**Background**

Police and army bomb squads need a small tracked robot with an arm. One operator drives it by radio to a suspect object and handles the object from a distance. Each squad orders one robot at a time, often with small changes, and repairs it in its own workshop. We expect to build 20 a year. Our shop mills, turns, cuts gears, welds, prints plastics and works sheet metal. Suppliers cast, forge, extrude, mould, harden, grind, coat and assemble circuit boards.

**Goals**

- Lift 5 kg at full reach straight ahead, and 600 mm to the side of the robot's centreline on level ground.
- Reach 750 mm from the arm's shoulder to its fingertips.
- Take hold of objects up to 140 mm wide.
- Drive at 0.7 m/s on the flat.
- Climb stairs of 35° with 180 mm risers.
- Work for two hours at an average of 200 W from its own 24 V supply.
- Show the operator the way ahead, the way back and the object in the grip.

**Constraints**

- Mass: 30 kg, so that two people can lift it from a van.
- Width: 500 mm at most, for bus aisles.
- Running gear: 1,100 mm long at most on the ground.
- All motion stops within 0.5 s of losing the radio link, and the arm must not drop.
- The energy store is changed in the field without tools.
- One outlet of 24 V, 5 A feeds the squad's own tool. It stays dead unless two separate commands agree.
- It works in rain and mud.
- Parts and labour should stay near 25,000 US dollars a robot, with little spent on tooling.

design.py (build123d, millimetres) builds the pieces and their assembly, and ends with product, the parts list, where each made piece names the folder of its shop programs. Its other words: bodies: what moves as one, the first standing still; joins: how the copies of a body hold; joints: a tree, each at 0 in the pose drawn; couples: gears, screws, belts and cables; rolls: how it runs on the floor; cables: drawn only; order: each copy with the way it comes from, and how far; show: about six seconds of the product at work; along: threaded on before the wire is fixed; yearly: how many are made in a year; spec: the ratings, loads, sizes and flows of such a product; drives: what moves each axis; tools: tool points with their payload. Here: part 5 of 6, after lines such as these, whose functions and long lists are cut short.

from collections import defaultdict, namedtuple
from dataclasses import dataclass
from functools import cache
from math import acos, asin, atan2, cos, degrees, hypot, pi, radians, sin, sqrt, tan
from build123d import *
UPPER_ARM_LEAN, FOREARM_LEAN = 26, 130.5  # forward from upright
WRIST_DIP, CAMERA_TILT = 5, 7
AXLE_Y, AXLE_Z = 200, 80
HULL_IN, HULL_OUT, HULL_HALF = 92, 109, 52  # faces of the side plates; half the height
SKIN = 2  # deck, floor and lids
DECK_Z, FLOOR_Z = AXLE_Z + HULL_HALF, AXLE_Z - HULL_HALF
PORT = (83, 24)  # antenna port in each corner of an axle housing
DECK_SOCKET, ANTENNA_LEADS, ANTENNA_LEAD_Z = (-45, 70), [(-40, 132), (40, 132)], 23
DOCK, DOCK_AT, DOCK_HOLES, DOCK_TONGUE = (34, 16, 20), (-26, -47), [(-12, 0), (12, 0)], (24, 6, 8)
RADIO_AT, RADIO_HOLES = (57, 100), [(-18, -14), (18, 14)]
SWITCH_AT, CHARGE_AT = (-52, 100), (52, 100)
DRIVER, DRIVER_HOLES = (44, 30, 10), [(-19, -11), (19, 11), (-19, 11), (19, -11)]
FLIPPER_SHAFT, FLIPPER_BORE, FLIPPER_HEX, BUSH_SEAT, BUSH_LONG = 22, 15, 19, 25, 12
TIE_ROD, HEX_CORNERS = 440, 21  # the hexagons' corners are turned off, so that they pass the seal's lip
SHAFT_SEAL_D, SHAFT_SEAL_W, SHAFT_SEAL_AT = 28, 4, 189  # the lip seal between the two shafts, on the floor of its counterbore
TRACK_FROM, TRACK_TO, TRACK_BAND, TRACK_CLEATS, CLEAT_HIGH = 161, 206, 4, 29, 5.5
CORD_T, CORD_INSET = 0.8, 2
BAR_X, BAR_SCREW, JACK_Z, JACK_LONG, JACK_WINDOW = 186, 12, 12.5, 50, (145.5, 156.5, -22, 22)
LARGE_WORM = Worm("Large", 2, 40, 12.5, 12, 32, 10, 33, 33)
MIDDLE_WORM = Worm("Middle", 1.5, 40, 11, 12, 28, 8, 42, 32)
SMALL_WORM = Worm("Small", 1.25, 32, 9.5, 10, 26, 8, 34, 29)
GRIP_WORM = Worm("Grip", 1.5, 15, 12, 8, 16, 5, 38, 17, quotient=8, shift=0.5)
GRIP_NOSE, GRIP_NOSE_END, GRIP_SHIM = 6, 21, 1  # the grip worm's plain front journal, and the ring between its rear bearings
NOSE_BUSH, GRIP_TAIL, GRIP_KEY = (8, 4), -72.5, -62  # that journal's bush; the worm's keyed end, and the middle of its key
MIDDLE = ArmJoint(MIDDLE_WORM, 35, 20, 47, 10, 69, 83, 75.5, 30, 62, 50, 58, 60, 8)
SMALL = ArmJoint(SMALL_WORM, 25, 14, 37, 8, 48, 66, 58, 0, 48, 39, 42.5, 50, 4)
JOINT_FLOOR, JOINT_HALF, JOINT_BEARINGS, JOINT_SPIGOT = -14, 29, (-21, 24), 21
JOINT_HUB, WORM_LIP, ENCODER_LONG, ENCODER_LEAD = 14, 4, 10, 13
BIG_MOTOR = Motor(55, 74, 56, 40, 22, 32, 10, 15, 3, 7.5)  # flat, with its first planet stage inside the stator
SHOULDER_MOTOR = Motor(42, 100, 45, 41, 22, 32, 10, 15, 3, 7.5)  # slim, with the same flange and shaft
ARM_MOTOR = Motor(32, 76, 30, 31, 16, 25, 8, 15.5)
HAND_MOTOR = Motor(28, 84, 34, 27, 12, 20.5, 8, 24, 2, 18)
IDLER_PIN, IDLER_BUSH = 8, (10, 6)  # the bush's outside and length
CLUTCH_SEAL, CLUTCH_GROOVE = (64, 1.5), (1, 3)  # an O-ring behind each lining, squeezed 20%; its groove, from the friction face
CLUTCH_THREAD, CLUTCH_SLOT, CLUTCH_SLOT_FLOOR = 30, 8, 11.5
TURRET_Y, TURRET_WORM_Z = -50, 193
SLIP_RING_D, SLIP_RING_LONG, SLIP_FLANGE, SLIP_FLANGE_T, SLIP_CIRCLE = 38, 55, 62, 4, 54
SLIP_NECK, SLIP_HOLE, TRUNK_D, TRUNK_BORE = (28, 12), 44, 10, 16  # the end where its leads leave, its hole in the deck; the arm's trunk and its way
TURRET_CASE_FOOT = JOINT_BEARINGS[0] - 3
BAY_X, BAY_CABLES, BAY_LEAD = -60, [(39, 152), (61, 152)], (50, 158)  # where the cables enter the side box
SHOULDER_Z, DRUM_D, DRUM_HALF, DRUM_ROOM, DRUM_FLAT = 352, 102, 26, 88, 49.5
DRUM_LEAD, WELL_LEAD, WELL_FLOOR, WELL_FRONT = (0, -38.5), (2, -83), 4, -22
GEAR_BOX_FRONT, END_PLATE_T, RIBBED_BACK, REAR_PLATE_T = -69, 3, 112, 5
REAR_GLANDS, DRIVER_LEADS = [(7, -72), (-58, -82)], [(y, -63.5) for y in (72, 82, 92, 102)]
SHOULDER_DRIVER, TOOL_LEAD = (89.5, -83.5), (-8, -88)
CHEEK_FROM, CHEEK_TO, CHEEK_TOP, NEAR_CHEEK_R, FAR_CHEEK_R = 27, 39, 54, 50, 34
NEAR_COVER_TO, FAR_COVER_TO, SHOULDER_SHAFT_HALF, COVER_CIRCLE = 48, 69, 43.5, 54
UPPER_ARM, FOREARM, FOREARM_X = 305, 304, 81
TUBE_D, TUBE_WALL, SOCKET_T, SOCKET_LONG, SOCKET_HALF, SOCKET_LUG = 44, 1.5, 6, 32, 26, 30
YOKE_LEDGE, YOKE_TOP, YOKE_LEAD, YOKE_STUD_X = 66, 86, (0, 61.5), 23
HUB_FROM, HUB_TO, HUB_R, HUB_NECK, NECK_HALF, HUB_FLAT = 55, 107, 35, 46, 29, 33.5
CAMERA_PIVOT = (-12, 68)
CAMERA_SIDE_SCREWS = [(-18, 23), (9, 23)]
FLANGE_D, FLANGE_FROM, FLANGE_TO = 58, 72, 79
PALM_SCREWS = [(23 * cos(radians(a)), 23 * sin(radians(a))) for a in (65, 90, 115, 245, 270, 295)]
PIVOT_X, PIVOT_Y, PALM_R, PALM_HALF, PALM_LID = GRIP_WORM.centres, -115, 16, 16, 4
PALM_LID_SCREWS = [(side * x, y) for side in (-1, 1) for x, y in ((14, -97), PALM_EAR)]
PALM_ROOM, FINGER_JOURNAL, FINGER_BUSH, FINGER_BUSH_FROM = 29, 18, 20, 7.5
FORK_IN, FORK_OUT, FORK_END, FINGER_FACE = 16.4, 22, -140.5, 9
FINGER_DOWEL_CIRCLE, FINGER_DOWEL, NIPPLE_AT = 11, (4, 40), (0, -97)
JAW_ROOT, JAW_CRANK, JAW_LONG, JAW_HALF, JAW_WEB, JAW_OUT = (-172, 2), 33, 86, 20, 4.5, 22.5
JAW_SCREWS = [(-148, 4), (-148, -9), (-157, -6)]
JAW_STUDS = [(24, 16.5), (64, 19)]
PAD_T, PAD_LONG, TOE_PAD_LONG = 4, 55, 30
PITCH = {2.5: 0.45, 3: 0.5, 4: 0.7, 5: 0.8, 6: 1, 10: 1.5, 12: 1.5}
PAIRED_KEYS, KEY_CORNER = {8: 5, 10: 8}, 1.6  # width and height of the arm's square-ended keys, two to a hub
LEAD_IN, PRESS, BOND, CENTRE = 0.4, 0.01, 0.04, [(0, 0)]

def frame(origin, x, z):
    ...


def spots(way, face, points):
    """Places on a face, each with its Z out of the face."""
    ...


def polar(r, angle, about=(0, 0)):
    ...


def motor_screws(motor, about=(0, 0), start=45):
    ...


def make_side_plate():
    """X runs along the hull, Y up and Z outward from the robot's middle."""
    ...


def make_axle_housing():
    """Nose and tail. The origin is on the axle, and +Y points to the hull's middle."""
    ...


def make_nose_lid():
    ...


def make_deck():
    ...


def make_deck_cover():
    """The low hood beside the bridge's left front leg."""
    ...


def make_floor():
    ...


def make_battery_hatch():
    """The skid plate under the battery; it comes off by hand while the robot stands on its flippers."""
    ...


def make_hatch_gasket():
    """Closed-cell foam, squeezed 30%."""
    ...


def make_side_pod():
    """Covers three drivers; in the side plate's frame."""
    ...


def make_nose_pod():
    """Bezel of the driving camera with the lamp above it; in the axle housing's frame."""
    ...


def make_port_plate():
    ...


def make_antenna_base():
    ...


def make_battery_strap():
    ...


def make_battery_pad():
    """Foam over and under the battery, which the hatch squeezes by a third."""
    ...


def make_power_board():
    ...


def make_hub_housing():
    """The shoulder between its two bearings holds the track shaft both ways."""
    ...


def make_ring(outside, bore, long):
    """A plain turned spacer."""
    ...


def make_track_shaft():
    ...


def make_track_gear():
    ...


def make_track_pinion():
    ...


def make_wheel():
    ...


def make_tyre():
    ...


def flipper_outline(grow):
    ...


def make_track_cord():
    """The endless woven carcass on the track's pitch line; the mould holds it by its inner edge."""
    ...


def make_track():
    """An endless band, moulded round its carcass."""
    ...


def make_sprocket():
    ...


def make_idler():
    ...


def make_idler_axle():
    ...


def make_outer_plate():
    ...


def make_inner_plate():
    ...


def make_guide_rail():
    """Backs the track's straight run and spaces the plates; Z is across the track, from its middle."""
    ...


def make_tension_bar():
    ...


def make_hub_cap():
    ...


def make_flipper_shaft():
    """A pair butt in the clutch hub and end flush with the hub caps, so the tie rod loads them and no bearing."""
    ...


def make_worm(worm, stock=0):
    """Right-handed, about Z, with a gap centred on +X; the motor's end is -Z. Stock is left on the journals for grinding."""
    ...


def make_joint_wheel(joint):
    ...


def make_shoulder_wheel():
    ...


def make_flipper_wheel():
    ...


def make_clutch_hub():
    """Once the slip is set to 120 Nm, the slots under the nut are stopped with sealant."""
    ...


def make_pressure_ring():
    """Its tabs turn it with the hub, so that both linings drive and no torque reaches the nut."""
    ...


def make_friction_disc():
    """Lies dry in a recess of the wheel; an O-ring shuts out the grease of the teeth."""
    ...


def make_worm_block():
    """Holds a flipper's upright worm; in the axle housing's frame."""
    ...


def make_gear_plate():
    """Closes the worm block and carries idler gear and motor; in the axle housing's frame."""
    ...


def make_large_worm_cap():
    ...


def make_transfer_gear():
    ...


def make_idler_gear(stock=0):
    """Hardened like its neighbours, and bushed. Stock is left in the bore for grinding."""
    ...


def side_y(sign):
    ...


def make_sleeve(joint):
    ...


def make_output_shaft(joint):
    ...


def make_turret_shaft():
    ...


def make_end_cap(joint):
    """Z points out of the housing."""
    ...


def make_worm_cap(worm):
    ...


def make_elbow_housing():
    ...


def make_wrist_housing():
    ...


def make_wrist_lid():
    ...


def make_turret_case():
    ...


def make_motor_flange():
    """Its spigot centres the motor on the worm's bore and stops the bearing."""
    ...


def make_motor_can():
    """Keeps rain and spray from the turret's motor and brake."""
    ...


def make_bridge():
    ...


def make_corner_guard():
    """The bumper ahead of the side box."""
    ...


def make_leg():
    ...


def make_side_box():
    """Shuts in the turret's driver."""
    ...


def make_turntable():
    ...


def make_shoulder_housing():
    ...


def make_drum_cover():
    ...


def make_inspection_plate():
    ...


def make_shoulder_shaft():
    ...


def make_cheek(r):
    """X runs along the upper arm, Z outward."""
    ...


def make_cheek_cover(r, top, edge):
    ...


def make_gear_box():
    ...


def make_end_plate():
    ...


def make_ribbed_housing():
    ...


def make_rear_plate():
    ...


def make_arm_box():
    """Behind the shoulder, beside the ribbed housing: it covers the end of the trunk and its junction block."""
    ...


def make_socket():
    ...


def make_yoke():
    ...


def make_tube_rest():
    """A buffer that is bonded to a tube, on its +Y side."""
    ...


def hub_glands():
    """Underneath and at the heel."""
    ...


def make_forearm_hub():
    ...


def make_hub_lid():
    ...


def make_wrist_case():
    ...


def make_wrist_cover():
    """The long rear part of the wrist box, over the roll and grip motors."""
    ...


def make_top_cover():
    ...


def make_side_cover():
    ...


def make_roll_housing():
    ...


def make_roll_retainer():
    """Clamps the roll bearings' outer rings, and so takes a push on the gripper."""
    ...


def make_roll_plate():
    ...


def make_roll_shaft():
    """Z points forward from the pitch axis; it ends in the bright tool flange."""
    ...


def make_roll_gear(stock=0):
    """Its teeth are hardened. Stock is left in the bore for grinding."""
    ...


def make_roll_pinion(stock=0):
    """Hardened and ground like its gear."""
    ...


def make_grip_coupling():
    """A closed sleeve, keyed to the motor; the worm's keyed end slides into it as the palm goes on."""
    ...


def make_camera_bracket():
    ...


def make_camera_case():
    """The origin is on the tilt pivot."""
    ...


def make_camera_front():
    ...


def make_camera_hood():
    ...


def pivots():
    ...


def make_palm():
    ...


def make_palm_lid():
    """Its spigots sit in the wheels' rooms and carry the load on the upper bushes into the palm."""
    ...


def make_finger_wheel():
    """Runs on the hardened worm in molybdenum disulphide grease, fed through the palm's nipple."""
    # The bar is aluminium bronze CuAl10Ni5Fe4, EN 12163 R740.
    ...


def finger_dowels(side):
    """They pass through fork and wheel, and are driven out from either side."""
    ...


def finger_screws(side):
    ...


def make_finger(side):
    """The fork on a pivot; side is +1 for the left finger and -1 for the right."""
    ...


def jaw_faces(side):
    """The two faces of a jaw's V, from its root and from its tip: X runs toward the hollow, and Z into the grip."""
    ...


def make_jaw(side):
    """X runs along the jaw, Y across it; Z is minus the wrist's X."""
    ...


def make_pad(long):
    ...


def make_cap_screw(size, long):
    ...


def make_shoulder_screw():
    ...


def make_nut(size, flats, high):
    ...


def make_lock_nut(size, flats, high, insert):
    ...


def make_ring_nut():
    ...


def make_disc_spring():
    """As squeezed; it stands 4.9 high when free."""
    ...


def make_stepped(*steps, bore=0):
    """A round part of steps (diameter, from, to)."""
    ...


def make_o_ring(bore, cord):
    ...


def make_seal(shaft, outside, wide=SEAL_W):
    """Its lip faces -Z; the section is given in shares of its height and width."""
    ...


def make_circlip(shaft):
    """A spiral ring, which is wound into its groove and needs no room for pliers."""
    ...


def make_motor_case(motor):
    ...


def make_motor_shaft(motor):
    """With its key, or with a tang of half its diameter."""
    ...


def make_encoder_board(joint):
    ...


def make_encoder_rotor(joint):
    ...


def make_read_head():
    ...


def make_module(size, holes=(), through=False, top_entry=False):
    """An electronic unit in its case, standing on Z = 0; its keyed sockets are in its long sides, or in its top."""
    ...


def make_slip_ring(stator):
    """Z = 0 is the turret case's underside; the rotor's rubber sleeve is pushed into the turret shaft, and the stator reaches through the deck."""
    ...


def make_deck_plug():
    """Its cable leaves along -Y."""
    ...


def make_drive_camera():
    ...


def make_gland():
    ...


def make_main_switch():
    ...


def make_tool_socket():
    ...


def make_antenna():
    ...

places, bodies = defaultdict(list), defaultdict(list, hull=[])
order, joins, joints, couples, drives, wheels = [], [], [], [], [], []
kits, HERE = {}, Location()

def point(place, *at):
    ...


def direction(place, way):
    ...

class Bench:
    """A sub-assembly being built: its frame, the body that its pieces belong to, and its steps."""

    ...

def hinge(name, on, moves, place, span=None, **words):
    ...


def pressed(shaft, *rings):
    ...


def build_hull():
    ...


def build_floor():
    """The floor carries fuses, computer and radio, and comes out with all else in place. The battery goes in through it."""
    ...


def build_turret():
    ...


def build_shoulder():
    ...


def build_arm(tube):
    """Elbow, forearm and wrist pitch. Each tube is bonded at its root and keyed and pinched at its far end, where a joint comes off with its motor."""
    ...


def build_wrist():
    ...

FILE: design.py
def build_gripper():
    hand, worm, body = Bench(WRIST, "gripper"), GRIP_WORM, "grip worm"
    palm = hand.put("Palm")
    along = hand.at(frame((0, PIVOT_Y, 0), "+X", "-Y"))
    along.put("Nose bush", Pos(0, 0, worm.far_end), "-Z", 70, press=palm)
    hand.each("Grease nipple", "-Z", -PALM_HALF, [NIPPLE_AT])

    def thrust_bearing(place):
        """The front one takes the worm's push as the fingers grip, the rear one as they open."""
        along.step([along.copy(f"Thrust bearing {part} washer", place, owner) for part, owner in (("shaft", body), ("housing", "gripper"))], "-Z", 70)

    thrust_bearing(Pos(0, 0, worm.far_end) * Rot(180, 0, 0))
    pressed(palm, *[hand.put("Finger bush", place) for place in spots("-Z", -FINGER_BUSH_FROM, pivots())])
    # The wheels are timed alike, each with a tooth toward the right: one meets the worm with a gap, the other with a tooth.
    gears = {side: hand.put("Finger wheel", Pos(side * PIVOT_X, PIVOT_Y, 0), body=f"{SIDES[side]} finger") for side in SIDES}
    lid = hand.aside()
    pressed(lid.put("Palm lid"), *[lid.put("Finger bush", place, "-Z") for place in spots("+Z", FINGER_BUSH_FROM, pivots())])
    hand.take("palm lid", lid, "+Z", 40)
    hand.screws("Flat screw M3x10", "+Z", PALM_HALF, PALM_LID_SCREWS)
    spindle = along.aside()  # its bearing is pressed on outside the palm, whose bore is blind
    screw = spindle.put("Grip worm", body=body)
    pressed(screw, spindle.bearing("688", worm.width + GRIP_SHIM - worm.drive_end, "-Z", 75, body, "gripper", palm))
    along.take(body, spindle, "-Z", 65, lead=worm.lead, at=point(along.place))
    along.put("Shim ring", Pos(0, 0, worm.width - worm.drive_end), "-Z", 70, body)
    thrust_bearing(Pos(0, 0, -worm.drive_end))
    along.at(body=body).key(HAND_MOTOR.shaft, HAND_MOTOR.key, GRIP_KEY, HAND_MOTOR.key_long)
    hinge(body, "gripper", body, along.place)
    gripper = Bench(WRIST, "gripper", order)
    gripper.take("palm", hand, "-Y", 70)
    gripper.screws("Cap screw M3x12", "-Y", -FLANGE_TO - 6, PALM_SCREWS)

    crank = radians(JAW_CRANK)
    for side, name in SIDES.items():
        finger = Bench(WRIST, f"{name} finger")
        finger.put(f"{name.title()} finger")
        jaw = finger.at(frame((0, *JAW_ROOT), (0, -cos(crank), sin(crank)), "-X"))
        inward = (0, 0, side)
        plate = jaw.put(f"{name.title()} jaw", way=inward)
        finger.screws("Cap screw M3x8", "+X" if side > 0 else "-X", side * (FINGER_FACE + 4), JAW_SCREWS, 14)
        for piece, face in zip(("Pad", "Toe pad"), jaw_faces(side)):
            jaw.at(face).put(piece, glue=plate)
        jaw.screws("Cap screw M3x4", "+Y", JAW_HALF, [(x, -side * z) for x, z in JAW_STUDS])
        gripper.take(f"{name} finger", finger, (side, 0, 0), 50)
        pivot = gripper.at(body=finger.body)
        pressed(gears[side], *pivot.each("Dowel {}x{}".format(*FINGER_DOWEL), "+Z", -FINGER_DOWEL[1] / 2, finger_dowels(side), FINGER_DOWEL[1] + 5))
        for way, sign in (("+Z", 1), ("-Z", -1)):
            pivot.screws("Cap screw M2.5x8", way, sign * (FORK_OUT - 2.8), finger_screws(side))
        hinge(finger.body, "gripper", finger.body, WRIST * Pos(side * PIVOT_X, PIVOT_Y, 0), sorted([0, side * 38]))
    couples.append({"follows": body, "drive": "left finger", "ratio": -worm.teeth, "between": [screw, gears[1]]})
    couples.append({"follows": "right finger", "drive": body, "ratio": 1 / worm.teeth, "between": [gears[-1], screw]})


SIDES = {1: "left", -1: "right"}
AXLES = {"front": Pos(0, -AXLE_Y, AXLE_Z), "rear": Pos(0, AXLE_Y, AXLE_Z) * Rot(0, 0, 180)}
TURRET = Pos(0, TURRET_Y, 0)
SHOULDER = TURRET * Pos(0, 0, SHOULDER_Z)
UPPER = SHOULDER * Rot(UPPER_ARM_LEAN, 0, 0)
FORE = UPPER * Pos(0, -MIDDLE_WORM.centres, UPPER_ARM) * Rot(FOREARM_LEAN - UPPER_ARM_LEAN, 0, 0)
WRIST = FORE * Pos(0, -SMALL_WORM.centres, FOREARM) * Rot(WRIST_DIP - FOREARM_LEAN, 0, 0)
CAMERA = WRIST * Pos(0, *CAMERA_PIVOT) * Rot(-CAMERA_TILT, 0, 0)
UPPER_TUBE = UPPER_ARM - MIDDLE_WORM.drive_end - WORM_LIP - SOCKET_T - YOKE_LEDGE
FOREARM_TUBE = FOREARM - SMALL_WORM.drive_end - WORM_LIP - 2 * SOCKET_T - HUB_NECK

build_hull()
build_turret()
build_arm(build_shoulder())
build_wrist()
build_gripper()
build_floor()

# ---------------------------------------------------------------- the list of pieces

ALLOY, HARD_ALLOY, SHEET, EXTRUDED = "aluminium 6061-T6", "aluminium 7075-T6", "aluminium 5052-H32", "aluminium 6063-T6"
STEEL, BRONZE, ACETAL, NYLON, RUBBER = "alloy steel 42CrMo4", "phosphor bronze", "acetal (POM)", "PA12", "rubber NR"  # the steel comes quenched and tempered
BLACK, BRIGHT, HARD, OILED, PLASTIC = "black anodised", "aluminium", "grey anodised", "steel", "#202226 plastic"

MADE = [
    (ALLOY, BLACK, ["Side plate", "Axle housing", "Antenna base", "Hub housing", "Wheel", "Outer plate", "Inner plate", "Tension bar", "Worm block", "Gear plate",
        "Large worm cap", "Bridge", "Leg", "Turret case", "Motor flange", "Motor can", "Turntable", "Shoulder housing", "Drum cover", "Gear box", "Rear plate", "Near cheek",
        "Far cheek", "Yoke", "Socket", "Elbow housing", "Forearm hub", "Wrist housing", "Middle sleeve", "Small sleeve", "Middle end cap", "Small end cap",
        "Middle worm cap", "Small worm cap", "Wrist case", "Roll housing", "Roll plate", "Roll retainer", "Palm", "Palm lid"]),
    (HARD_ALLOY, BLACK, ["Battery hatch"]),
    (ALLOY, BRIGHT, ["Middle spacer", "Small spacer", "Roll spacer", "Idler collar"]),
    (EXTRUDED, BLACK, ["Ribbed housing"]),
    (SHEET, BLACK, ["Deck", "Floor", "Nose lid", "Inspection plate", "End plate", "Hub lid", "Wrist lid"]),
    (SHEET, BRIGHT, ["Port plate", "Battery strap"]),
    (HARD_ALLOY, BRIGHT, ["Hub cap", "Roll shaft", "Left finger", "Right finger", "Left jaw", "Right jaw", "Idler axle"]),
    (HARD_ALLOY, HARD, ["Track shaft", "Flipper shaft", "Track gear", "Clutch hub", "Pressure ring", "Turret shaft", "Shoulder shaft", "Middle shaft", "Small shaft"]),
    (STEEL, OILED, ["Track pinion", "Transfer gear", "Idler gear", "Roll gear", "Roll pinion", "Grip coupling", "Large worm", "Middle worm", "Small worm", "Grip worm"]),
    (BRONZE, "bronze", ["Flipper worm wheel", "Shoulder worm wheel", "Middle worm wheel", "Small worm wheel"]),
    ("bronze CuAl10", "bronze", ["Finger wheel"]),
    (ACETAL, PLASTIC, ["Sprocket", "Idler", "Guide rail"]),
    ("phenolic laminate", "brown plastic", ["Friction disc"]),
    (NYLON, PLASTIC, ["Side pod", "Nose pod", "Deck cover", "Side box", "Corner guard", "Arm box", "Near cheek cover", "Far cheek cover", "Tube rest", "Wrist cover", "Top cover", "Side cover",
        "Camera bracket", "Camera case", "Camera front", "Camera hood"]),
    (RUBBER, "black rubber", ["Track", "Tyre", "Pad", "Toe pad"]),
    ("foam", "black foam", ["Battery pad", "Hatch gasket"]),
    ("FR4", "green plastic", ["Power board"]),
]

# Bore, outside, width and grams
BEARINGS = {"6807": (35, 47, 7, 29), "6805": (25, 37, 7, 22), "6800": (10, 19, 5, 5), "688": (8, 16, 5, 4), "7201": (12, 32, 10, 37), "7001": (12, 28, 8, 21), "7000": (10, 26, 8, 19)}
SCREW_STANDARDS = {"Cap": "ISO4762", "Button": "ISO7380", "Flat": "ISO10642", "Grub": "ISO4026", "Tapping": "TAPPING"}


def unit(name, grams, finish="black paint", material="aluminium", threads=()):
    return {"bought": name, "grams": grams, "finish": finish, "material": material, **({"threads": list(threads)} if threads else {})}


def thread(size, start, end, male=False, pitch=None):
    return {"male": male, "d": size, "pitch": pitch or PITCH[size], "from": list(start), "to": list(end)}


def tapped_base(points, depth):
    return [thread(3, (*p, 0), (*p, depth)) for p in points]


def gearmotor(piece, name, motor, grams):
    shaft = round(0.006 * motor.shaft**2 * (motor.reach + 10))
    return {f"{piece} case": unit(name, grams - shaft, "steel", "steel", tapped_base(motor_screws(motor), -7)), f"{piece} shaft": unit(name, shaft, "steel", "steel")}


def standard(piece):
    """Screws, dowels, keys, grommets and bearings, from their names."""
    kind, code, *rest = piece.split()
    if kind == "Key":
        wide, long = map(int, code.split("x"))
        high = PAIRED_KEYS.get(wide, wide)
        return unit(f"parallel key DIN 6885 {'B' if wide in PAIRED_KEYS else 'A'} {wide}x{high}x{long}", round(0.0075 * wide * high * long, 1), "steel", "steel C45")
    if kind == "Dowel":
        return {"bought": f"ISO2338 {code}", "finish": "steel"}
    if kind == "Grommet":
        bore, hole, stem = map(float, code.split("x"))
        return unit(f"push-in grommet, bore {bore:g}, for a hole of {hole:g}, stem {stem:g}", max(0.5, round(0.001 * (hole**2 - bore**2) * (stem + 2), 1)), "black rubber", "rubber EPDM")
    if kind == "Bearing":
        bore, outside, wide, grams = BEARINGS[code]
        name = f"{'angular contact' if code[0] == '7' else 'sealed C3 deep groove'} ball bearing {code} {bore}x{outside}x{wide}"
        return unit(name, round(grams * (0.3 if rest[0] == "inner" else 0.7), 1), "steel", "bearing steel 100Cr6")
    return {"bought": f"{SCREW_STANDARDS[kind]} {rest[0]}", "finish": "stainless steel"}


SLIP_RING = f"sealed capsule slip ring {SLIP_RING_D} x {SLIP_RING_LONG} with flange, rubber drive sleeve and leads, 2 x 15 A, 2 x 7.5 A, 2 x 5 A, 4 signal ways and Ethernet"
CORD_LONG = sum(edge.length for edge in flipper_outline(TRACK_BAND / 2).edges())  # 29 pitches of the sprocket
BOUGHT = {
    # Every brake is applied by its springs and released by 24 V; at the gearhead's output it holds twice the rated torque.
    **gearmotor("Big motor", "flat brushless gear motor 55 mm with Hall sensors and power-off brake, 24 V 130 W, 18:1, 5.6 Nm at 178 rpm", BIG_MOTOR, 460),
    **gearmotor("Shoulder motor", "brushless gear motor 42 mm with Hall sensors and power-off brake, 24 V 130 W, 36:1, 5.6 Nm at 178 rpm", SHOULDER_MOTOR, 590),
    **gearmotor("Arm motor", "brushless gear motor 32 mm with Hall sensors and power-off brake, 24 V 80 W, 32:1, 3.2 Nm at 200 rpm", ARM_MOTOR, 300),
    **gearmotor("Roll motor", "brushless gear motor 28 mm with multi-turn absolute encoder and power-off brake, 24 V 20 W, 172:1, 4 Nm at 28 rpm", HAND_MOTOR, 210),
    **gearmotor("Grip motor", "brushless gear motor 28 mm with multi-turn absolute encoder and power-off brake, 24 V 20 W, 172:1, 4 Nm at 28 rpm", HAND_MOTOR, 210),
    "Middle encoder board": unit("absolute ring encoder, 35 bore, 5 V", 7, "green plastic", "FR4"),
    "Middle encoder rotor": unit("absolute ring encoder, 35 bore, 5 V", 16, "aluminium"),
    "Small encoder board": unit("absolute ring encoder, 25 bore, 5 V", 4, "green plastic", "FR4"),
    "Small encoder rotor": unit("absolute ring encoder, 25 bore, 5 V", 10, "aluminium"),
    "Flipper encoder ring": unit("magnetic scale ring, 35 bore", 24),
    "Flipper encoder head": unit("absolute magnetic read head, 5 V", 3, "black plastic", "PBT"),
    "Driver": unit("brushless servo driver 24 V 10 A, 20 A peak, brake output, CAN", 24, "blue paint", threads=tapped_base(DRIVER_HOLES, 7)),
    "Top-entry driver": unit("brushless servo driver 24 V 10 A, 20 A peak, brake output, CAN, sockets on top", 24, "blue paint", threads=tapped_base(DRIVER_HOLES, 7)),
    "Twin driver": unit("two-axis brushless servo driver 24 V 2 x 10 A, 20 A peak, brake outputs, CAN, sockets on top", 45, "blue paint", threads=tapped_base(DRIVER_HOLES, 7)),
    "Battery": unit("lithium-ion battery pack 24 V (7 cells in series) 400 Wh with protection board, thermistor and blind-mate socket", 2100, "blue plastic", "PC"),
    "Battery dock": unit("blind-mate battery plug 24 V 40 A with charging contacts", 18, "black plastic", "PBT", tapped_base(DOCK_HOLES, -7)),
    "Junction block": unit("plug-in junction block, 16 ways, 15 A", 25, "grey plastic", "PA6"),
    "Slip ring stator": unit(SLIP_RING, 170),
    "Slip ring rotor": unit(SLIP_RING, 30, "black plastic", "PBT"),
    "Deck socket": unit("sealed panel socket M20, 2 x 20 A and 12 signal contacts", 14, "black plastic", "PA6", [thread(20, (0, 0, 0), (0, 0, -14), True, 1.5), thread(16, (0, 0, 3), (0, 0, 10), True, 1)]),
    "Deck plug": unit("sealed right-angle plug with coupling ring, 2 x 20 A and 12 signal contacts", 16, "black plastic", "PA6", [thread(16, (0, 0, 0), (0, 0, 7), pitch=1)]),
    "Radio": unit("two-antenna mesh radio 12 V 8 W with pulsed stop-link and fire outputs", 70, "aluminium", threads=tapped_base(RADIO_HOLES, 7)),
    "Computer": unit("embedded computer 5 V 7 W with CAN, Ethernet switch and inertial unit", 120, "aluminium"),
    "Drive camera": unit("board camera with microphone 5 V 1 W", 6, "black plastic", "PC"),
    "Lamp": unit("LED lamp 12 V 1 W", 2, "white plastic", "PC"),
    "Wrist camera": unit("zoom block camera 12 V 3 W, Ethernet", 70, threads=[thread(3, (s * 19.5, *p), (s * 13.5, *p)) for s in SIDES for p in CAMERA_SIDE_SCREWS]),
    "Camera window": unit("window glass 30 x 28 x 1", 2, "clear", "glass"),
    "Main switch": unit("sealed rotary main switch 24 V 2 A, M16", 22, "red plastic", "PA6", [thread(16, (0, 0, 0), (0, 0, -12), True, 1.5)]),
    "Charge socket": unit("sealed charging socket 24 V 10 A with cap, M16", 20, threads=[thread(16, (0, 0, 0), (0, 0, -22), True, 1.5)]),
    "Tool socket": unit("circular flange socket, shell 10, 24 V 5 A", 12, "stainless steel"),
    "Antenna": unit("whip antenna 450 mm, 50 ohm, M10 stud", 70, "black plastic", "glass fibre", [thread(10, (0, 0, 0), (0, 0, -10), True)]),
    "Upper tube": unit(f"woven carbon fibre tube 44 x 41 x {UPPER_TUBE:g}", round(0.31 * UPPER_TUBE), "#26282c plastic", "carbon fibre"),
    "Forearm tube": unit(f"woven carbon fibre tube 44 x 41 x {FOREARM_TUBE:g}", round(0.31 * FOREARM_TUBE), "#26282c plastic", "carbon fibre"),
    "Bush": unit("flanged polymer bush 22x25x12, flange 30", 2, "yellow plastic", "acetal (POM)"),
    "Plain bush": unit("polymer sleeve bush 22x25x12", 1.9, "yellow plastic", "acetal (POM)"),
    "Idler bush": unit("steel-backed PTFE bush {}x{}x{}".format(IDLER_PIN, *IDLER_BUSH), 1.2, "steel", "steel"),
    "Nose bush": unit("steel-backed PTFE bush {}x{}x{}".format(GRIP_NOSE, *NOSE_BUSH), 0.6, "steel", "steel"),
    "Grease nipple": unit("flush grease nipple DIN 3405 A M6", 1.8, "zinc steel", "steel", [thread(6, (0, 0, 0), (0, 0, -6), True)]),
    "Finger bush": unit("flanged steel-backed PTFE bush 18x20x9, flange 26", 5, "steel", "steel"),
    "Track cord": unit(f"endless woven aramid belt carcass {TRACK_TO - TRACK_FROM - CORD_INSET} x {CORD_T}, pitch length {CORD_LONG:.1f}", 27, "black rubber", "aramid"),
    "Seal 40": unit("rotary lip seal 40x52x6", 7, "black rubber", "rubber NBR"),
    "Seal 30": unit("rotary lip seal 30x42x6", 5, "black rubber", "rubber NBR"),
    "Seal 22": unit(f"rotary lip seal {FLIPPER_SHAFT}x{SHAFT_SEAL_D}x{SHAFT_SEAL_W}", 1.8, "black rubber", "rubber NBR"),
    "Circlip 35": unit("lugless spiral retaining ring for a DIN 471 groove, 35x1.5", 4, "blackened steel", "spring steel") | {"flexible": True},
    "Circlip 25": unit("lugless spiral retaining ring for a DIN 471 groove, 25x1.2", 2, "blackened steel", "spring steel") | {"flexible": True},
    "Disc spring": unit("disc spring DIN 2093 A 63, 63x31x3.5, 8 kN as fitted", 64, "blackened steel", "spring steel"),
    "Ring nut": unit("slotted ring nut KM6, M30x1.5", 43, "steel", "steel C45", [thread(CLUTCH_THREAD, (0, 0, 0), (0, 0, 7), pitch=1.5)]),
    "Shoulder screw": unit("low-head shoulder screw 8 x 8, M6 x 6", 8, "steel", "steel", [thread(6, (0, 0, 0), (0, 0, -6), True)]),
    "Thrust bearing shaft washer": unit("thrust ball bearing F8-16M 8x16x5", 1.5, "steel", "bearing steel 100Cr6"),
    "Thrust bearing housing washer": unit("thrust ball bearing F8-16M 8x16x5", 2.5, "steel", "bearing steel 100Cr6"),
    "Jack screw": unit(f"fully threaded socket cap screw M4x{JACK_LONG} with locking patch", 5, "stainless steel", "stainless steel 304", [thread(4, (0, 0, 0), (0, 0, -JACK_LONG), True)]),
    "Set screw": unit("dog-point set screw ISO 4028 M6x5", 0.7, "stainless steel", "stainless steel 304", [thread(6, (0, 0, 0), (0, 0, -3.5), True)]),
    "Hatch screw": unit("captive screw M4x7 with a flush folding bail", 3, "stainless steel", "stainless steel 304", [thread(4, (0, 0, 0), (0, 0, -7), True)]),
    "Shim ring": unit("shim ring 8x10x1", 0.2, "steel", "steel"),
    "Clutch O-ring": {"bought": "ORING {}x{}".format(*CLUTCH_SEAL), "material": "rubber NBR"},
    "Hub washer": unit("thick washer 6.4x25x3", 11, "stainless steel", "stainless steel 304"),
    "Tie rod": {"bought": f"ROD M6x{TIE_ROD}"},
    "Lock nut M6": {"bought": "ISO7040 M6"},
    "Lock nut M4": {"bought": "ISO10511 M4"},
    "Nut M20": unit("lock nut M20x1.5, 26 across flats", 2, "black plastic", "PA6", [thread(20, (0, 0, 0), (0, 0, 6), pitch=1.5)]),
    "Nut M16": {"bought": "ISO4035 M16x1.5"},
    "Clinch nut": {"bought": "CLINCH M4"},
    "Standoff": {"bought": "STANDOFF M3x8"},
    "Gland": {"bought": "GLAND M12", "finish": "black plastic"},
}
pieces = {name: {"folder": name.lower().replace(" ", "_"), "material": material, "finish": finish} for material, finish, names in MADE for name in names}
pieces |= {name: BOUGHT.get(name) or standard(name) for name in places if name not in pieces}

# ---------------------------------------------------------------- cables


def run(body, place, *stations):
    """Stations of a cable on one body: x, y, z in a frame, and the way that it runs there, if that is fixed."""
    return [[body, point(place, *at[:3]), *[direction(place, way) for way in at[3:]]] for at in stations]


def cable(d, *runs, colour="black"):
    """Where no way is given, the cable runs midway between the lines to its neighbours."""
    through = sum(runs, [])
    legs = [(Vector(b[1]) - Vector(a[1])).normalized() for a, b in zip(through, through[1:])]
    for station, before, after in zip(through, legs[:1] + legs, legs + legs[-1:]):
        if len(station) == 2:
            station.append(direction(HERE, before + after))
    return {"d": d, "finish": f"{colour} rubber", "through": through}


def axle_cables(place):
    """Flipper motor and encoder to the middle driver of the pod at -X, both track motors, and the lamp."""
    def hull(*stations):
        return run("hull", place, *stations)

    return [
        cable(5, hull((-BIG_MOTOR.d / 2, 108, -10, "-X"), (-70, 116, -1), (-97, 150, 9, "+Y"), (-107.5, 172.5, 9), (-114, 187, 8, "+Y"))),
        cable(2, hull((-16, 30, 9, "+Z"), (-16, 30, 32, "+Z"), (-19, 45, 43), (-31, 62, 40), (-36, 95, 28), (-70, 120, 20), (-97, 150, 17, "+Y"), (-107.5, 172.5, 15.5), (-114, 187, 14, "+Y"))),
        *[cable(5, hull((s * 34, 75.5, 0, "+Y"), (s * 52, 94, 0, (s, 0, 0)), (s * 98, 93, 0, (s, 0, 0)), (s * 114, 109, 0, "+Y"))) for s in SIDES],
        cable(1.5, hull((0, -52.5, 31, "-Z"), (0, -52.5, 8, "-Z"))),
    ]


def supply_wires(up, colour):
    """One wire of 2.5 square millimetres to each pod."""
    right = [(-65, 46, 104, "+Y"), (-80, 67, 99, "-X"), (-97, 50, 92, "-Y"), (-107.5, 27.5, 90), (-114, 13, 90, "-Y")]
    left = [(-47, -46, 104, "-Y"), (-34, -61.5, 101, "+X"), (25, -61.5, 99, "+X"), (78, -66, 97, "+X"), (97, -48, 92, "+Y"), (107.5, -27.5, 90), (114, -13, 90, "+Y")]
    return [cable(3.5, run("hull", HERE, *[(x, y, z + up, *way) for x, y, z, *way in stations]), colour=colour) for stations in (right, left)]


def slip_lead(d, angle, *stations, colour="black"):
    """From a plug of the power board or the computer, under the deck, into the slip ring's neck at an angle."""
    end = (*polar(SLIP_NECK[0] / 2, angle, (0, TURRET_Y)), 123, (*polar(-1, angle), 0))
    return cable(d, run("hull", HERE, *stations, end), colour=colour)


def driver_lead(d, k, *before, colour="black"):
    """From the arm box through the ribbed housing's wall, and round into the twin driver."""
    y, z = DRIVER_LEADS[k]
    before = before or [(-4, y, z - 5, (-1, 0, 1))]
    inside = [(-17, y, z, "-X"), (-46, y, z, "-X"), (-55, y, z - 9, "-Z"), (-46, y, z - 18, "+X"), (-43.3, y, z - 18, "+X")]
    return cable(d, run("turret", SHOULDER, *before, *inside), colour=colour)


def antenna_lead(side, *inside):
    """Out of the side of the antenna's base, through the deck and down to the radio."""
    x, y, high = side * ANTENNA_LEADS[1][0], AXLE_Y - ANTENNA_LEADS[1][1], HULL_HALF + SKIN + ANTENNA_LEAD_Z
    outside = [(side * PORT[0], PORT[1], high, "+Y"), (side * PORT[0], PORT[1] + 12, high, "+Y"), (side * 60, 60, high), (x, y, 58, "-Z"), (x, y, 47, "-Z")]
    return cable(2.8, run("hull", AXLES["rear"], *outside, *inside), colour="grey")


def pod_cables(side):
    """Supply and CAN from a pod's middle driver to its neighbours."""
    return [cable(4, run("hull", HERE, (side * 114, end * 13, AXLE_Z - 11), (side * 114, end * 65, AXLE_Z - 11))) for end in SIDES]


def into_bay(y, z, bend):
    """Through the side box's bay and up to the turret's driver."""
    inside = BAY_X - 2.5
    return [(BAY_X, y, z, "-X"), (inside, y, z, "-X"), (inside - bend, y, z + bend, "+Z"), (-75, y, 202, "+Z")]


def encoder_cable(name, joint, cap, body):
    """From a joint's encoder, past the worm, to the plug of its motor."""
    x, face = joint.worm.centres - ENCODER_LEAD, joint.worm.drive_end + WORM_LIP
    start = round(sqrt((joint.encoder_circle / 2 + 1) ** 2 - x**2))
    stations = [(x, start, JOINT_SPIGOT - 2, "-Z"), (x, start + 5, ENCODER_LEAD), (x, face + ARM_MOTOR.long - 2, ENCODER_LEAD), (x + 3, face + ARM_MOTOR.long + 8, ENCODER_LEAD - 3, (0.4, -cap, -0.4))]
    return cable(1.8, run(body, kits[name], *[(a, -cap * b, c, *(way or [side_y(-cap)])) for a, b, c, *way in stations]))


GLAND_OUT, GLAND_IN = RIBBED_BACK + 27, RIBBED_BACK - 3
NOSE_LEAD = [(9, -51.5, 3, "+Y"), (9, -49, 3, "+Y"), (12.5, -39, 11), (14, -31, 28), (14, -10, 40), (14, 28, 43), (19, 45, 44), (26, 70, 43)]

# Supply rails
#   24 V, 30 A fuse: battery -> dock -> power board. The computer keeps the drivers' sum under 28 A.
#   Stop: two relays in series. Both need two timers that want a pulse every 0.2 s, one from the radio's stop link and one from the computer.
#     A supervisor holds these timers and the tool's reset while the 5 V rail rises or sags, so that no relay closes by itself.
#     The operator's stop button, a lost link, a hung computer or the main switch opens both, cuts every drive, and every brake falls in.
#     At each start K1 closes, a transistor charges the drivers through 3.3 ohm for 0.15 s only, and K2 closes once they hold four fifths of the supply.
#     The computer reads the voltage behind each relay, and so finds a welded contact.
#   24 V drives, behind both relays, with CAN, each with a fuse: left pod 20 A, right pod 20 A, turret 7.5 A,
#     shoulder and elbow 15 A on 1.5 square millimetres (8.8 A at their ratings), forearm and wrist 7.5 A on 0.75 (5 A).
#   24 V tool socket, 5 A on 0.5, behind both stop relays and two of its own: one armed by the computer's pulses, one fired by the radio's.
#     The socket is shorted until it is fired, the computer reads both contacts back, and its plug fits no other on the board.
#   12 V 2 A, converter on the board: radio, lamps and wrist camera. 5 V 2 A: computer and driving cameras.
#   Charging, 29.4 V 8 A: charge socket -> dock -> the battery's protection board.
# The trunk, 10 mm, holds those three pairs, CAN, 12 V and Ethernet from the slip ring to the junction block in the arm box.
#   The 5.5 mm cable up the arm and the 4 mm lead to the grip driver have the forearm's pair of 0.75 square millimetres, and its fuse.
# Drivers, each 10 A and 20 A peak, with inputs for Hall sensors and one absolute encoder, and a 24 V output for its motor's brake
#   Each pod: two track motors and one flipper motor with its read head. Side box: turret motor and encoder.
#   Ribbed housing, twin driver: shoulder and elbow motors with their encoders.
#   Forearm hub: wrist motor and encoder. Wrist top cover: roll motor, and the wrist camera's through plug. Side cover: grip motor.
# Inputs of the computer: both driving cameras, the wrist camera on Ethernet pairs of its own in the trunk, and the radio with its two antennas.
# Leads to the floor have 150 mm to spare, a tie grips each lead behind its grommet, and the pods' CAN pairs follow the supply wires
# from plugs of their own; none of this is drawn
cables = [
    # Hull
    *[cable(4.5, run("hull", HERE, (x + 33, -55, 76, "-Y"), (x + 17, -73, 91, (-1, 0, 0.9)), (x, -52.5, 106, "+Y")), colour=colour) for x, colour in ((-69, "red"), (-61, "black"))],
    cable(3, run("hull", HERE, (*SWITCH_AT, 100, "-Z"), (-64, 90, 86), (-90, 72, 83), (-98, 50, 82, "-Y"), (-98, 24, 86), (-94, 13, 99), (-82.5, 12, 104, "+X"))),
    cable(3.5, run("hull", HERE, (*CHARGE_AT, 112, "-Z"), (44, 89, 97), (26, 62, 96.5), (22.5, 40, 96.5, "-Y"), (22.5, -51, 96.5, "-Y"), (14.5, -62.3, 88.5, (-1, 0, -1)), (-6, -61.5, 76.5), (-16, -55, 76, (-1, 1, 0)))),
    cable(4, run("hull", HERE, (18, -7, 105, "+X"), (27, -7, 105, "+X"))),
    cable(4, run("hull", HERE, (68, 81, 52, "+Z"), (68, 75, 78), (67, 65, 100), (67, 45.5, 105, "-Y"))),
    cable(4, run("hull", HERE, (-48, 52.5, 105, "+Y"), (*DECK_SOCKET, DECK_Z - 12, "+Z"))),
    cable(2.5, run("hull", HERE, (1, 47.5, 108, "+Z"), (-5, 54, 119), (-20, 63, 114), (-33, 72, 109), (-42, 73, DECK_Z - 12, "+Z"))),
    cable(3, run("hull", HERE, (9, 38, 108, "+Z"), (16, 46, 119), (38, 62, 111), (47, 73, 84), (46, 82, 52, "-Z"))),
    # The slip ring's leads: shoulder pair, forearm pair, tool, CAN with 12 V, and Ethernet
    slip_lead(2.8, 135, (-34.5, 46, 104, "+Y"), (-34.5, 58, 113.5, "+Z"), (-34.5, 47, 123, "-Y"), (-28, -14, 123), colour="red"),
    slip_lead(2.8, 120, (-27.5, 46, 104, "+Y"), (-27.5, 58, 113.5, "+Z"), (-27.5, 47, 123, "-Y"), (-20, -10, 123)),
    slip_lead(2, 103, (-16.5, 49, 104, "+Y"), (-16.5, 58, 113.5, "+Z"), (-16.5, 48, 123, "-Y"), (-11, -8, 123), colour="red"),
    slip_lead(2, 90, (-11.5, 49, 104, "+Y"), (-11.5, 55, 110, "+Z"), (-11.5, 44, 123, "-Y"), (-3, -8, 123)),
    slip_lead(3.2, 70, (14, 27, 111, "+Z"), (14, 15, 123, "-Y"), (11, -14, 123), colour="yellow"),
    slip_lead(3, 165, (-30, -38, 108, "+Z"), (-29, -39, 116, (0.3, -0.2, 1))),
    slip_lead(3.5, 0, (56, -45.5, 105, "-Y"), (50, -58, 112), (36, -58, 123), colour="grey"),
    *supply_wires(0, "red"), *supply_wires(3.7, "black"),
    *axle_cables(AXLES["front"]), *axle_cables(AXLES["rear"]), *pod_cables(1), *pod_cables(-1),
    cable(2.5, run("hull", AXLES["front"], *NOSE_LEAD, (34, 118, 38), (45, 154.5, 25, "+Y"))),
    cable(2.5, run("hull", AXLES["rear"], *NOSE_LEAD, (28, 116, 42), (18, 134, 40), (-20, 143, 33), (-45, 154.5, 25, (-1, 1.3, -0.3)))),
    antenna_lead(-1, (-58, 81, 29), (-74, 86, 8), (-76, 86, -28, "-Z")),
    antenna_lead(1, (56, 82, 27), (59, 87, 2), (42, 87, -16), (22, 80, -22), (0, 77, -22, "-X"), (-27, 83, -17), (-40, 88, -28, "-Z")),
    # Turret: supply, motor and encoder to the side box
    cable(5, run("hull", TURRET, (-45, 96, 152, "-Y"), (-45, 77, 152, "-Y"), *into_bay(*BAY_CABLES[1], 15.5))),
    cable(5, run("hull", TURRET, (-31, 128, 193, "+Y"), (-31, 161, 193, "+Y"), (-31, 177, 177, "-Z"), (-31, 161, 161, "-Y"), (-30, 68, 152, "-Y"), *into_bay(*BAY_CABLES[0], 15.5))),
    cable(1.8, run("hull", kits["turret"], (-27, 8, 19, (-0.5, -1, -1)), (-35, 0, 13, "-X"), (-40, 0, 13, "-X"), (-47, -12, 13), (-36, -48, 6)),
          run("hull", TURRET, (0, 62, 174), (-30, 52, 161), *into_bay(*BAY_LEAD, 12))),
    # The trunk turns with the turret, from the slip ring's rotor to the junction block
    cable(TRUNK_D, run("turret", TURRET, (0, 0, TURRET_WORM_Z + TURRET_CASE_FOOT + 12, "+Z")),
          run("turret", SHOULDER, (0, -0.7, -112, "+Z"), (0, 30.3, -81, "+Y"), (-6, 67.5, -81, "+Y"))),
    driver_lead(2.5, 1), driver_lead(2.8, 2, colour="red"), driver_lead(2.8, 3),
    driver_lead(1.8, 0, (12, 10, -30, (0, -1, -0.8)), (11.5, 3, -36), (17, *DRUM_LEAD, "+X"), (27, *DRUM_LEAD, "+X"), (34, 0, -48, "-Z"), (32, 2, -73), (22, *WELL_LEAD, "-X"),
                (17, *WELL_LEAD, "-X"), (10, 10, -83, "+Y"), (10, 40, -80), (8, 58, -68), (-4, 70, -64)),
    cable(5, run("turret", SHOULDER, (-59, 67, -90, "+Y"), (-43.3, 82.7, -90, "+X"))),
    cable(3.2, run("turret", SHOULDER, (-38, -64, -85, "+X"), (-19, -64, -87, "+X"), (TOOL_LEAD[0], -53, TOOL_LEAD[1], "+Y"), (TOOL_LEAD[0], WELL_FRONT, TOOL_LEAD[1], "+Y"),
                   (-11, 33, -88), (-15, 67.5, -92, "+Y")), colour="yellow"),
    cable(5, run("turret", SHOULDER, (-43.3, 91, -89, "-X"), (-58, GLAND_IN, -82, "+Y"), (-58, GLAND_OUT + 2, -82, "+Y"), (-25, GLAND_OUT + 29, -90, "+X"), (16, GLAND_OUT + 8, -88), (38, 100, -58), (52, 62, 4), (38, 46, 46)),
          run("upper arm", UPPER, (14, 46, 60), (0, 27, YOKE_LEAD[1], "-Y"), (0, 16, YOKE_LEAD[1], "-Y"), (0, 0, 79, "+Z"), (0, 0, YOKE_LEDGE + UPPER_TUBE - ARM_MOTOR.long, "+Z"))),
    encoder_cable("elbow", MIDDLE, 1, "upper arm"),
    # Along the outside of the arm
    cable(5.5, run("turret", SHOULDER, (-1, 88, -76, (1, 1, 0.2)), (7, GLAND_IN, -72, "+Y"), (7, GLAND_OUT + 1, -72, "+Y"), (-9, 170, -70), (-38, 177, -50), (-55, 162, -13), (-74, 84, 19), (-70, -21, 48)),
          run("upper arm", HERE, (-58, -144, 427), (-34, -186, 451), (8, -208, 483), (50, -206, 508)),
          run("forearm", FORE * hub_glands()[0], (0, 0, 24, "-Z"), (0, 0, -8, "-Z")), run("forearm", FORE, (97, -6, 10, (1, 0.5, 0)))),
    cable(5.5, run("forearm", FORE, (97, -4, -4, (-1, -0.5, -0.5))), run("forearm", FORE * hub_glands()[1], (0, 0, -8, "+Z"), (0, 0, 22, "+Z")),
          run("forearm", HERE, (88, -136, 629, "+Z"), (85, -172, 659), (62, -232, 658), (29, -262, 634), (16, -268, 598), (6, -270, 537), (-2, -303, 501), (1, -343, 490)),
          run("wrist", WRIST, (14, 52, 86), (14, 40, 60, "-Z"), (14, 40, 40, "-Z"), (12, 60, 20, "+Y"), (8, 84, 32.5, (0, 0.5, 1)))),
    cable(5, run("camera", CAMERA, (0, 15, 44, "+Y"), (0, 29, 44, "+Y")), run("wrist", WRIST, (6, 48, 121), (27, 43, 139, (1, -0.3, 0)), (47, 34, 117, (0, -0.2, -1)), (27, 29, 76), (14, 28, 48, "-Z"), (14, 28, 38, "-Z"), (6, 48, 17, "+Y"), (0, 96, 32.5, (0, 0.5, 1)))),
    # Forearm and wrist
    cable(5, run("forearm", FORE, (97, 4, 10, "-X"), (FOREARM_X, 0, 32, "+Z"), (FOREARM_X, 0, HUB_NECK + SOCKET_T + FOREARM_TUBE - ARM_MOTOR.long, "+Z"))),
    encoder_cable("wrist", SMALL, -1, "forearm"),
    cable(3, run("wrist", WRIST, (-7, 85, 32.5, "-Z"), (-12, 66, 21, "-Y"))),
    cable(4, run("wrist", WRIST, (-8, 104, 32.5, (0, -0.4, -1)), (-20, 78, 4), (-22, 32, -1), (-25, 16, -3), (-37, 3, -4, (-1, -0.3, 0)))),
    cable(3, run("wrist", WRIST, (-37, 4, -14, "+X"), (-25, 17, -15, (0.3, 1, 0)), (-20, 43, -17), (-9.5, 58, -9.5, (1, 0, 1)))),
]

if __name__ == "__main__":
    assembly = Compound(children=[
        places["Deck"][0] * make_deck(),  # Deck-1
        places["Deck cover"][0] * make_deck_cover(),  # Deck cover-1
        *[at * make_axle_housing() for at in places["Axle housing"]],  # Axle housing
        *[at * make_clutch_hub() for at in places["Clutch hub"]],  # Clutch hub
        *[at * make_friction_disc() for at in places["Friction disc"]],  # Friction disc
        *[at * make_flipper_wheel() for at in places["Flipper worm wheel"]],  # Flipper worm wheel
        *[at * make_pressure_ring() for at in places["Pressure ring"]],  # Pressure ring
        *[at * make_worm_block() for at in places["Worm block"]],  # Worm block
        *[at * make_worm(LARGE_WORM) for at in places["Large worm"]],  # Large worm
        *[at * make_large_worm_cap() for at in places["Large worm cap"]],  # Large worm cap
        *[at * make_gear_plate() for at in places["Gear plate"]],  # Gear plate
        *[at * make_transfer_gear() for at in places["Transfer gear"]],  # Transfer gear
        *[at * make_idler_gear() for at in places["Idler gear"]],  # Idler gear
        *[at * make_nose_pod() for at in places["Nose pod"]],  # Nose pod
        *[at * make_side_plate() for at in places["Side plate"]],  # Side plate
        *[at * make_track_pinion() for at in places["Track pinion"]],  # Track pinion
        *[at * make_hub_housing() for at in places["Hub housing"]],  # Hub housing
        *[at * make_track_shaft() for at in places["Track shaft"]],  # Track shaft
        *[at * make_track_gear() for at in places["Track gear"]],  # Track gear
        *[at * make_wheel() for at in places["Wheel"]],  # Wheel
        *[at * make_tyre() for at in places["Tyre"]],  # Tyre
        *[at * make_inner_plate() for at in places["Inner plate"]],  # Inner plate
        *[at * make_sprocket() for at in places["Sprocket"]],  # Sprocket
        *[at * make_idler() for at in places["Idler"]],  # Idler
        *[at * make_idler_axle() for at in places["Idler axle"]],  # Idler axle
        *[at * make_ring(14, 10.1, 7) for at in places["Idler collar"]],  # Idler collar
        *[at * make_tension_bar() for at in places["Tension bar"]],  # Tension bar
        *[at * make_guide_rail() for at in places["Guide rail"]],  # Guide rail
        *[at * make_outer_plate() for at in places["Outer plate"]],  # Outer plate
        *[at * make_track() for at in places["Track"]],  # Track
        *[at * make_flipper_shaft() for at in places["Flipper shaft"]],  # Flipper shaft
        *[at * make_hub_cap() for at in places["Hub cap"]],  # Hub cap
        *[at * make_side_pod() for at in places["Side pod"]],  # Side pod
        *[at * make_nose_lid() for at in places["Nose lid"]],  # Nose lid
        *[at * make_port_plate() for at in places["Port plate"]],  # Port plate
        *[at * make_antenna_base() for at in places["Antenna base"]],  # Antenna base
        places["Turret case"][0] * make_turret_case(),  # Turret case-1
        *[at * make_worm(MIDDLE_WORM) for at in places["Middle worm"]],  # Middle worm
        *[at * make_worm_cap(MIDDLE_WORM) for at in places["Middle worm cap"]],  # Middle worm cap
        places["Motor flange"][0] * make_motor_flange(),  # Motor flange-1
        places["Motor can"][0] * make_motor_can(),  # Motor can-1
        places["Bridge"][0] * make_bridge(),  # Bridge-1
        places["Turret shaft"][0] * make_turret_shaft(),  # Turret shaft-1
        *[at * make_ring(40, 35.1, 7) for at in places["Middle spacer"]],  # Middle spacer
        *[at * make_joint_wheel(MIDDLE) for at in places["Middle worm wheel"]],  # Middle worm wheel
        *[at * make_leg() for at in places["Leg"]],  # Leg
        places["Side box"][0] * make_side_box(),  # Side box-1
        places["Corner guard"][0] * make_corner_guard(),  # Corner guard-1
        places["Shoulder housing"][0] * make_shoulder_housing(),  # Shoulder housing-1
        places["Drum cover"][0] * make_drum_cover(),  # Drum cover-1
        places["Shoulder shaft"][0] * make_shoulder_shaft(),  # Shoulder shaft-1
        places["Shoulder worm wheel"][0] * make_shoulder_wheel(),  # Shoulder worm wheel-1
        places["Inspection plate"][0] * make_inspection_plate(),  # Inspection plate-1
        places["Turntable"][0] * make_turntable(),  # Turntable-1
        places["Gear box"][0] * make_gear_box(),  # Gear box-1
        places["Ribbed housing"][0] * make_ribbed_housing(),  # Ribbed housing-1

        places["Rear plate"][0] * make_rear_plate(),  # Rear plate-1
        places["Arm box"][0] * make_arm_box(),  # Arm box-1
        places["End plate"][0] * make_end_plate(),  # End plate-1
        places["Near cheek"][0] * make_cheek(NEAR_CHEEK_R),  # Near cheek-1
        places["Near cheek cover"][0] * make_cheek_cover(NEAR_CHEEK_R, NEAR_COVER_TO, 7),  # Near cheek cover-1
        places["Far cheek"][0] * make_cheek(FAR_CHEEK_R),  # Far cheek-1
        places["Far cheek cover"][0] * make_cheek_cover(FAR_CHEEK_R, FAR_COVER_TO, 3),  # Far cheek cover-1
        places["Yoke"][0] * make_yoke(),  # Yoke-1
        *[at * make_tube_rest() for at in places["Tube rest"]],  # Tube rest
        places["Elbow housing"][0] * make_elbow_housing(),  # Elbow housing-1
        *[at * make_socket() for at in places["Socket"]],  # Socket
        places["Middle sleeve"][0] * make_sleeve(MIDDLE),  # Middle sleeve-1
        places["Middle shaft"][0] * make_output_shaft(MIDDLE),  # Middle shaft-1
        places["Middle end cap"][0] * make_end_cap(MIDDLE),  # Middle end cap-1
        places["Forearm hub"][0] * make_forearm_hub(),  # Forearm hub-1
        places["Hub lid"][0] * make_hub_lid(),  # Hub lid-1
        places["Wrist housing"][0] * make_wrist_housing(),  # Wrist housing-1
        places["Small worm"][0] * make_worm(SMALL_WORM),  # Small worm-1
        places["Small worm cap"][0] * make_worm_cap(SMALL_WORM),  # Small worm cap-1
        places["Small sleeve"][0] * make_sleeve(SMALL),  # Small sleeve-1
        places["Small shaft"][0] * make_output_shaft(SMALL),  # Small shaft-1
        *[at * make_ring(30, 25.1, 7) for at in places["Small spacer"]],  # Small spacer
        places["Small worm wheel"][0] * make_joint_wheel(SMALL),  # Small worm wheel-1
        places["Small end cap"][0] * make_end_cap(SMALL),  # Small end cap-1
        places["Wrist lid"][0] * make_wrist_lid(),  # Wrist lid-1
        places["Wrist case"][0] * make_wrist_case(),  # Wrist case-1
        places["Roll housing"][0] * make_roll_housing(),  # Roll housing-1
        places["Roll spacer"][0] * make_ring(36.9, 33, 7),  # Roll spacer-1
        places["Roll retainer"][0] * make_roll_retainer(),  # Roll retainer-1
        places["Roll shaft"][0] * make_roll_shaft(),  # Roll shaft-1
        places["Roll gear"][0] * make_roll_gear(),  # Roll gear-1
        places["Roll plate"][0] * make_roll_plate(),  # Roll plate-1
        places["Roll pinion"][0] * make_roll_pinion(),  # Roll pinion-1
        places["Grip coupling"][0] * make_grip_coupling(),  # Grip coupling-1
        places["Wrist cover"][0] * make_wrist_cover(),  # Wrist cover-1
        places["Top cover"][0] * make_top_cover(),  # Top cover-1
        places["Side cover"][0] * make_side_cover(),  # Side cover-1
        places["Camera bracket"][0] * make_camera_bracket(),  # Camera bracket-1
        places["Camera case"][0] * make_camera_case(),  # Camera case-1
        places["Camera front"][0] * make_camera_front(),  # Camera front-1
        places["Camera hood"][0] * make_camera_hood(),  # Camera hood-1
        places["Palm"][0] * make_palm(),  # Palm-1
        *[at * make_finger_wheel() for at in places["Finger wheel"]],  # Finger wheel
        places["Palm lid"][0] * make_palm_lid(),  # Palm lid-1
        places["Grip worm"][0] * make_worm(GRIP_WORM),  # Grip worm-1
        places["Left finger"][0] * make_finger(1),  # Left finger-1
        places["Left jaw"][0] * make_jaw(1),  # Left jaw-1
        *[at * make_pad(PAD_LONG) for at in places["Pad"]],  # Pad
        *[at * make_pad(TOE_PAD_LONG) for at in places["Toe pad"]],  # Toe pad
        places["Right finger"][0] * make_finger(-1),  # Right finger-1
        places["Right jaw"][0] * make_jaw(-1),  # Right jaw-1
        places["Floor"][0] * make_floor(),  # Floor-1
        *[at * make_battery_pad() for at in places["Battery pad"]],  # Battery pad
        places["Battery hatch"][0] * make_battery_hatch(),  # Battery hatch-1
        places["Hatch gasket"][0] * make_hatch_gasket(),  # Hatch gasket-1
        places["Battery strap"][0] * make_battery_strap(),  # Battery strap-1
        places["Power board"][0] * make_power_board(),  # Power board-1
        *[at * make_gland() for at in places["Gland"]],  # Gland
        places["Deck socket"][0] * make_stepped((20, -14, 0), (25, 0, 3), (16, 3, 10)),  # Deck socket-1
        places["Nut M20"][0] * make_nut(20, 26, 6),  # Nut M20-1
        places["Deck plug"][0] * make_deck_plug(),  # Deck plug-1
        places["Slip ring stator"][0] * make_slip_ring(True),  # Slip ring stator-1
        places["Slip ring rotor"][0] * make_slip_ring(False),  # Slip ring rotor-1
        places["Main switch"][0] * make_main_switch(),  # Main switch-1
        *[at * make_nut(16, 24, 8) for at in places["Nut M16"]],  # Nut M16
        places["Charge socket"][0] * make_stepped((16, -22, 0), (22, 0, 9)),  # Charge socket-1
        *[at * make_stepped((30, -0.9, 0), (BUSH_SEAT + 0.08, 0, BUSH_LONG - 1), bore=FLIPPER_SHAFT) for at in places["Bush"]],  # Bush
        *[at * make_stepped((52, -7, 0), bore=35 + BOND) for at in places["Flipper encoder ring"]],  # Flipper encoder ring
        *[at * make_disc_spring() for at in places["Disc spring"]],  # Disc spring
        *[at * make_ring_nut() for at in places["Ring nut"]],  # Ring nut
        *[at * make_motor_case(BIG_MOTOR) for at in places["Big motor case"]],  # Big motor case
        *[at * make_motor_shaft(BIG_MOTOR) for at in places["Big motor shaft"]],  # Big motor shaft
        places["Shoulder motor case"][0] * make_motor_case(SHOULDER_MOTOR),  # Shoulder motor case-1
        places["Shoulder motor shaft"][0] * make_motor_shaft(SHOULDER_MOTOR),  # Shoulder motor shaft-1
        *[at * make_stepped((IDLER_BUSH[0] + 0.04, 0, IDLER_BUSH[1]), bore=IDLER_PIN) for at in places["Idler bush"]],  # Idler bush
        *[at * make_shoulder_screw() for at in places["Shoulder screw"]],  # Shoulder screw
        *[at * make_read_head() for at in places["Flipper encoder head"]],  # Flipper encoder head
        *[at * make_drive_camera() for at in places["Drive camera"]],  # Drive camera
        *[at * make_stepped((9.9, -8, 1)) for at in places["Lamp"]],  # Lamp
        *[at * make_module(DRIVER, tuple(DRIVER_HOLES)) for at in places["Driver"]],  # Driver
        *[at * make_seal(40, 52) for at in places["Seal 40"]],  # Seal 40
        *[at * make_circlip(35) for at in places["Circlip 35"]],  # Circlip 35
        *[at * make_seal(FLIPPER_SHAFT - 0.05, SHAFT_SEAL_D, SHAFT_SEAL_W) for at in places["Seal 22"]],  # Seal 22
        *[at * make_stepped((BUSH_SEAT + 0.08, 0, BUSH_LONG), bore=FLIPPER_SHAFT) for at in places["Plain bush"]],  # Plain bush
        *[at * make_o_ring(*CLUTCH_SEAL) for at in places["Clutch O-ring"]],  # Clutch O-ring
        *[at * make_track_cord() for at in places["Track cord"]],  # Track cord
        *[at * make_cap_screw(4, JACK_LONG) for at in places["Jack screw"]],  # Jack screw
        *[at * make_stepped((6, -TIE_ROD, 0)) for at in places["Tie rod"]],  # Tie rod
        *[at * make_stepped((25, 0, 3), bore=6.4) for at in places["Hub washer"]],  # Hub washer
        *[at * make_lock_nut(6, 10, 5.2, 7) for at in places["Lock nut M6"]],  # Lock nut M6
        *[at * make_antenna() for at in places["Antenna"]],  # Antenna
        *[at * make_motor_case(ARM_MOTOR) for at in places["Arm motor case"]],  # Arm motor case
        *[at * make_motor_shaft(ARM_MOTOR) for at in places["Arm motor shaft"]],  # Arm motor shaft
        *[at * make_encoder_board(MIDDLE) for at in places["Middle encoder board"]],  # Middle encoder board
        *[at * make_encoder_rotor(MIDDLE) for at in places["Middle encoder rotor"]],  # Middle encoder rotor
        places["Twin driver"][0] * make_module((*DRIVER[:2], 20), tuple(DRIVER_HOLES), top_entry=True),  # Twin driver-1
        places["Junction block"][0] * make_module((*DRIVER[:2], 20), tuple(DRIVER_HOLES[:2]), True, True),  # Junction block-1
        *[at * make_module(DRIVER, tuple(DRIVER_HOLES), top_entry=True) for at in places["Top-entry driver"]],  # Top-entry driver
        places["Tool socket"][0] * make_tool_socket(),  # Tool socket-1
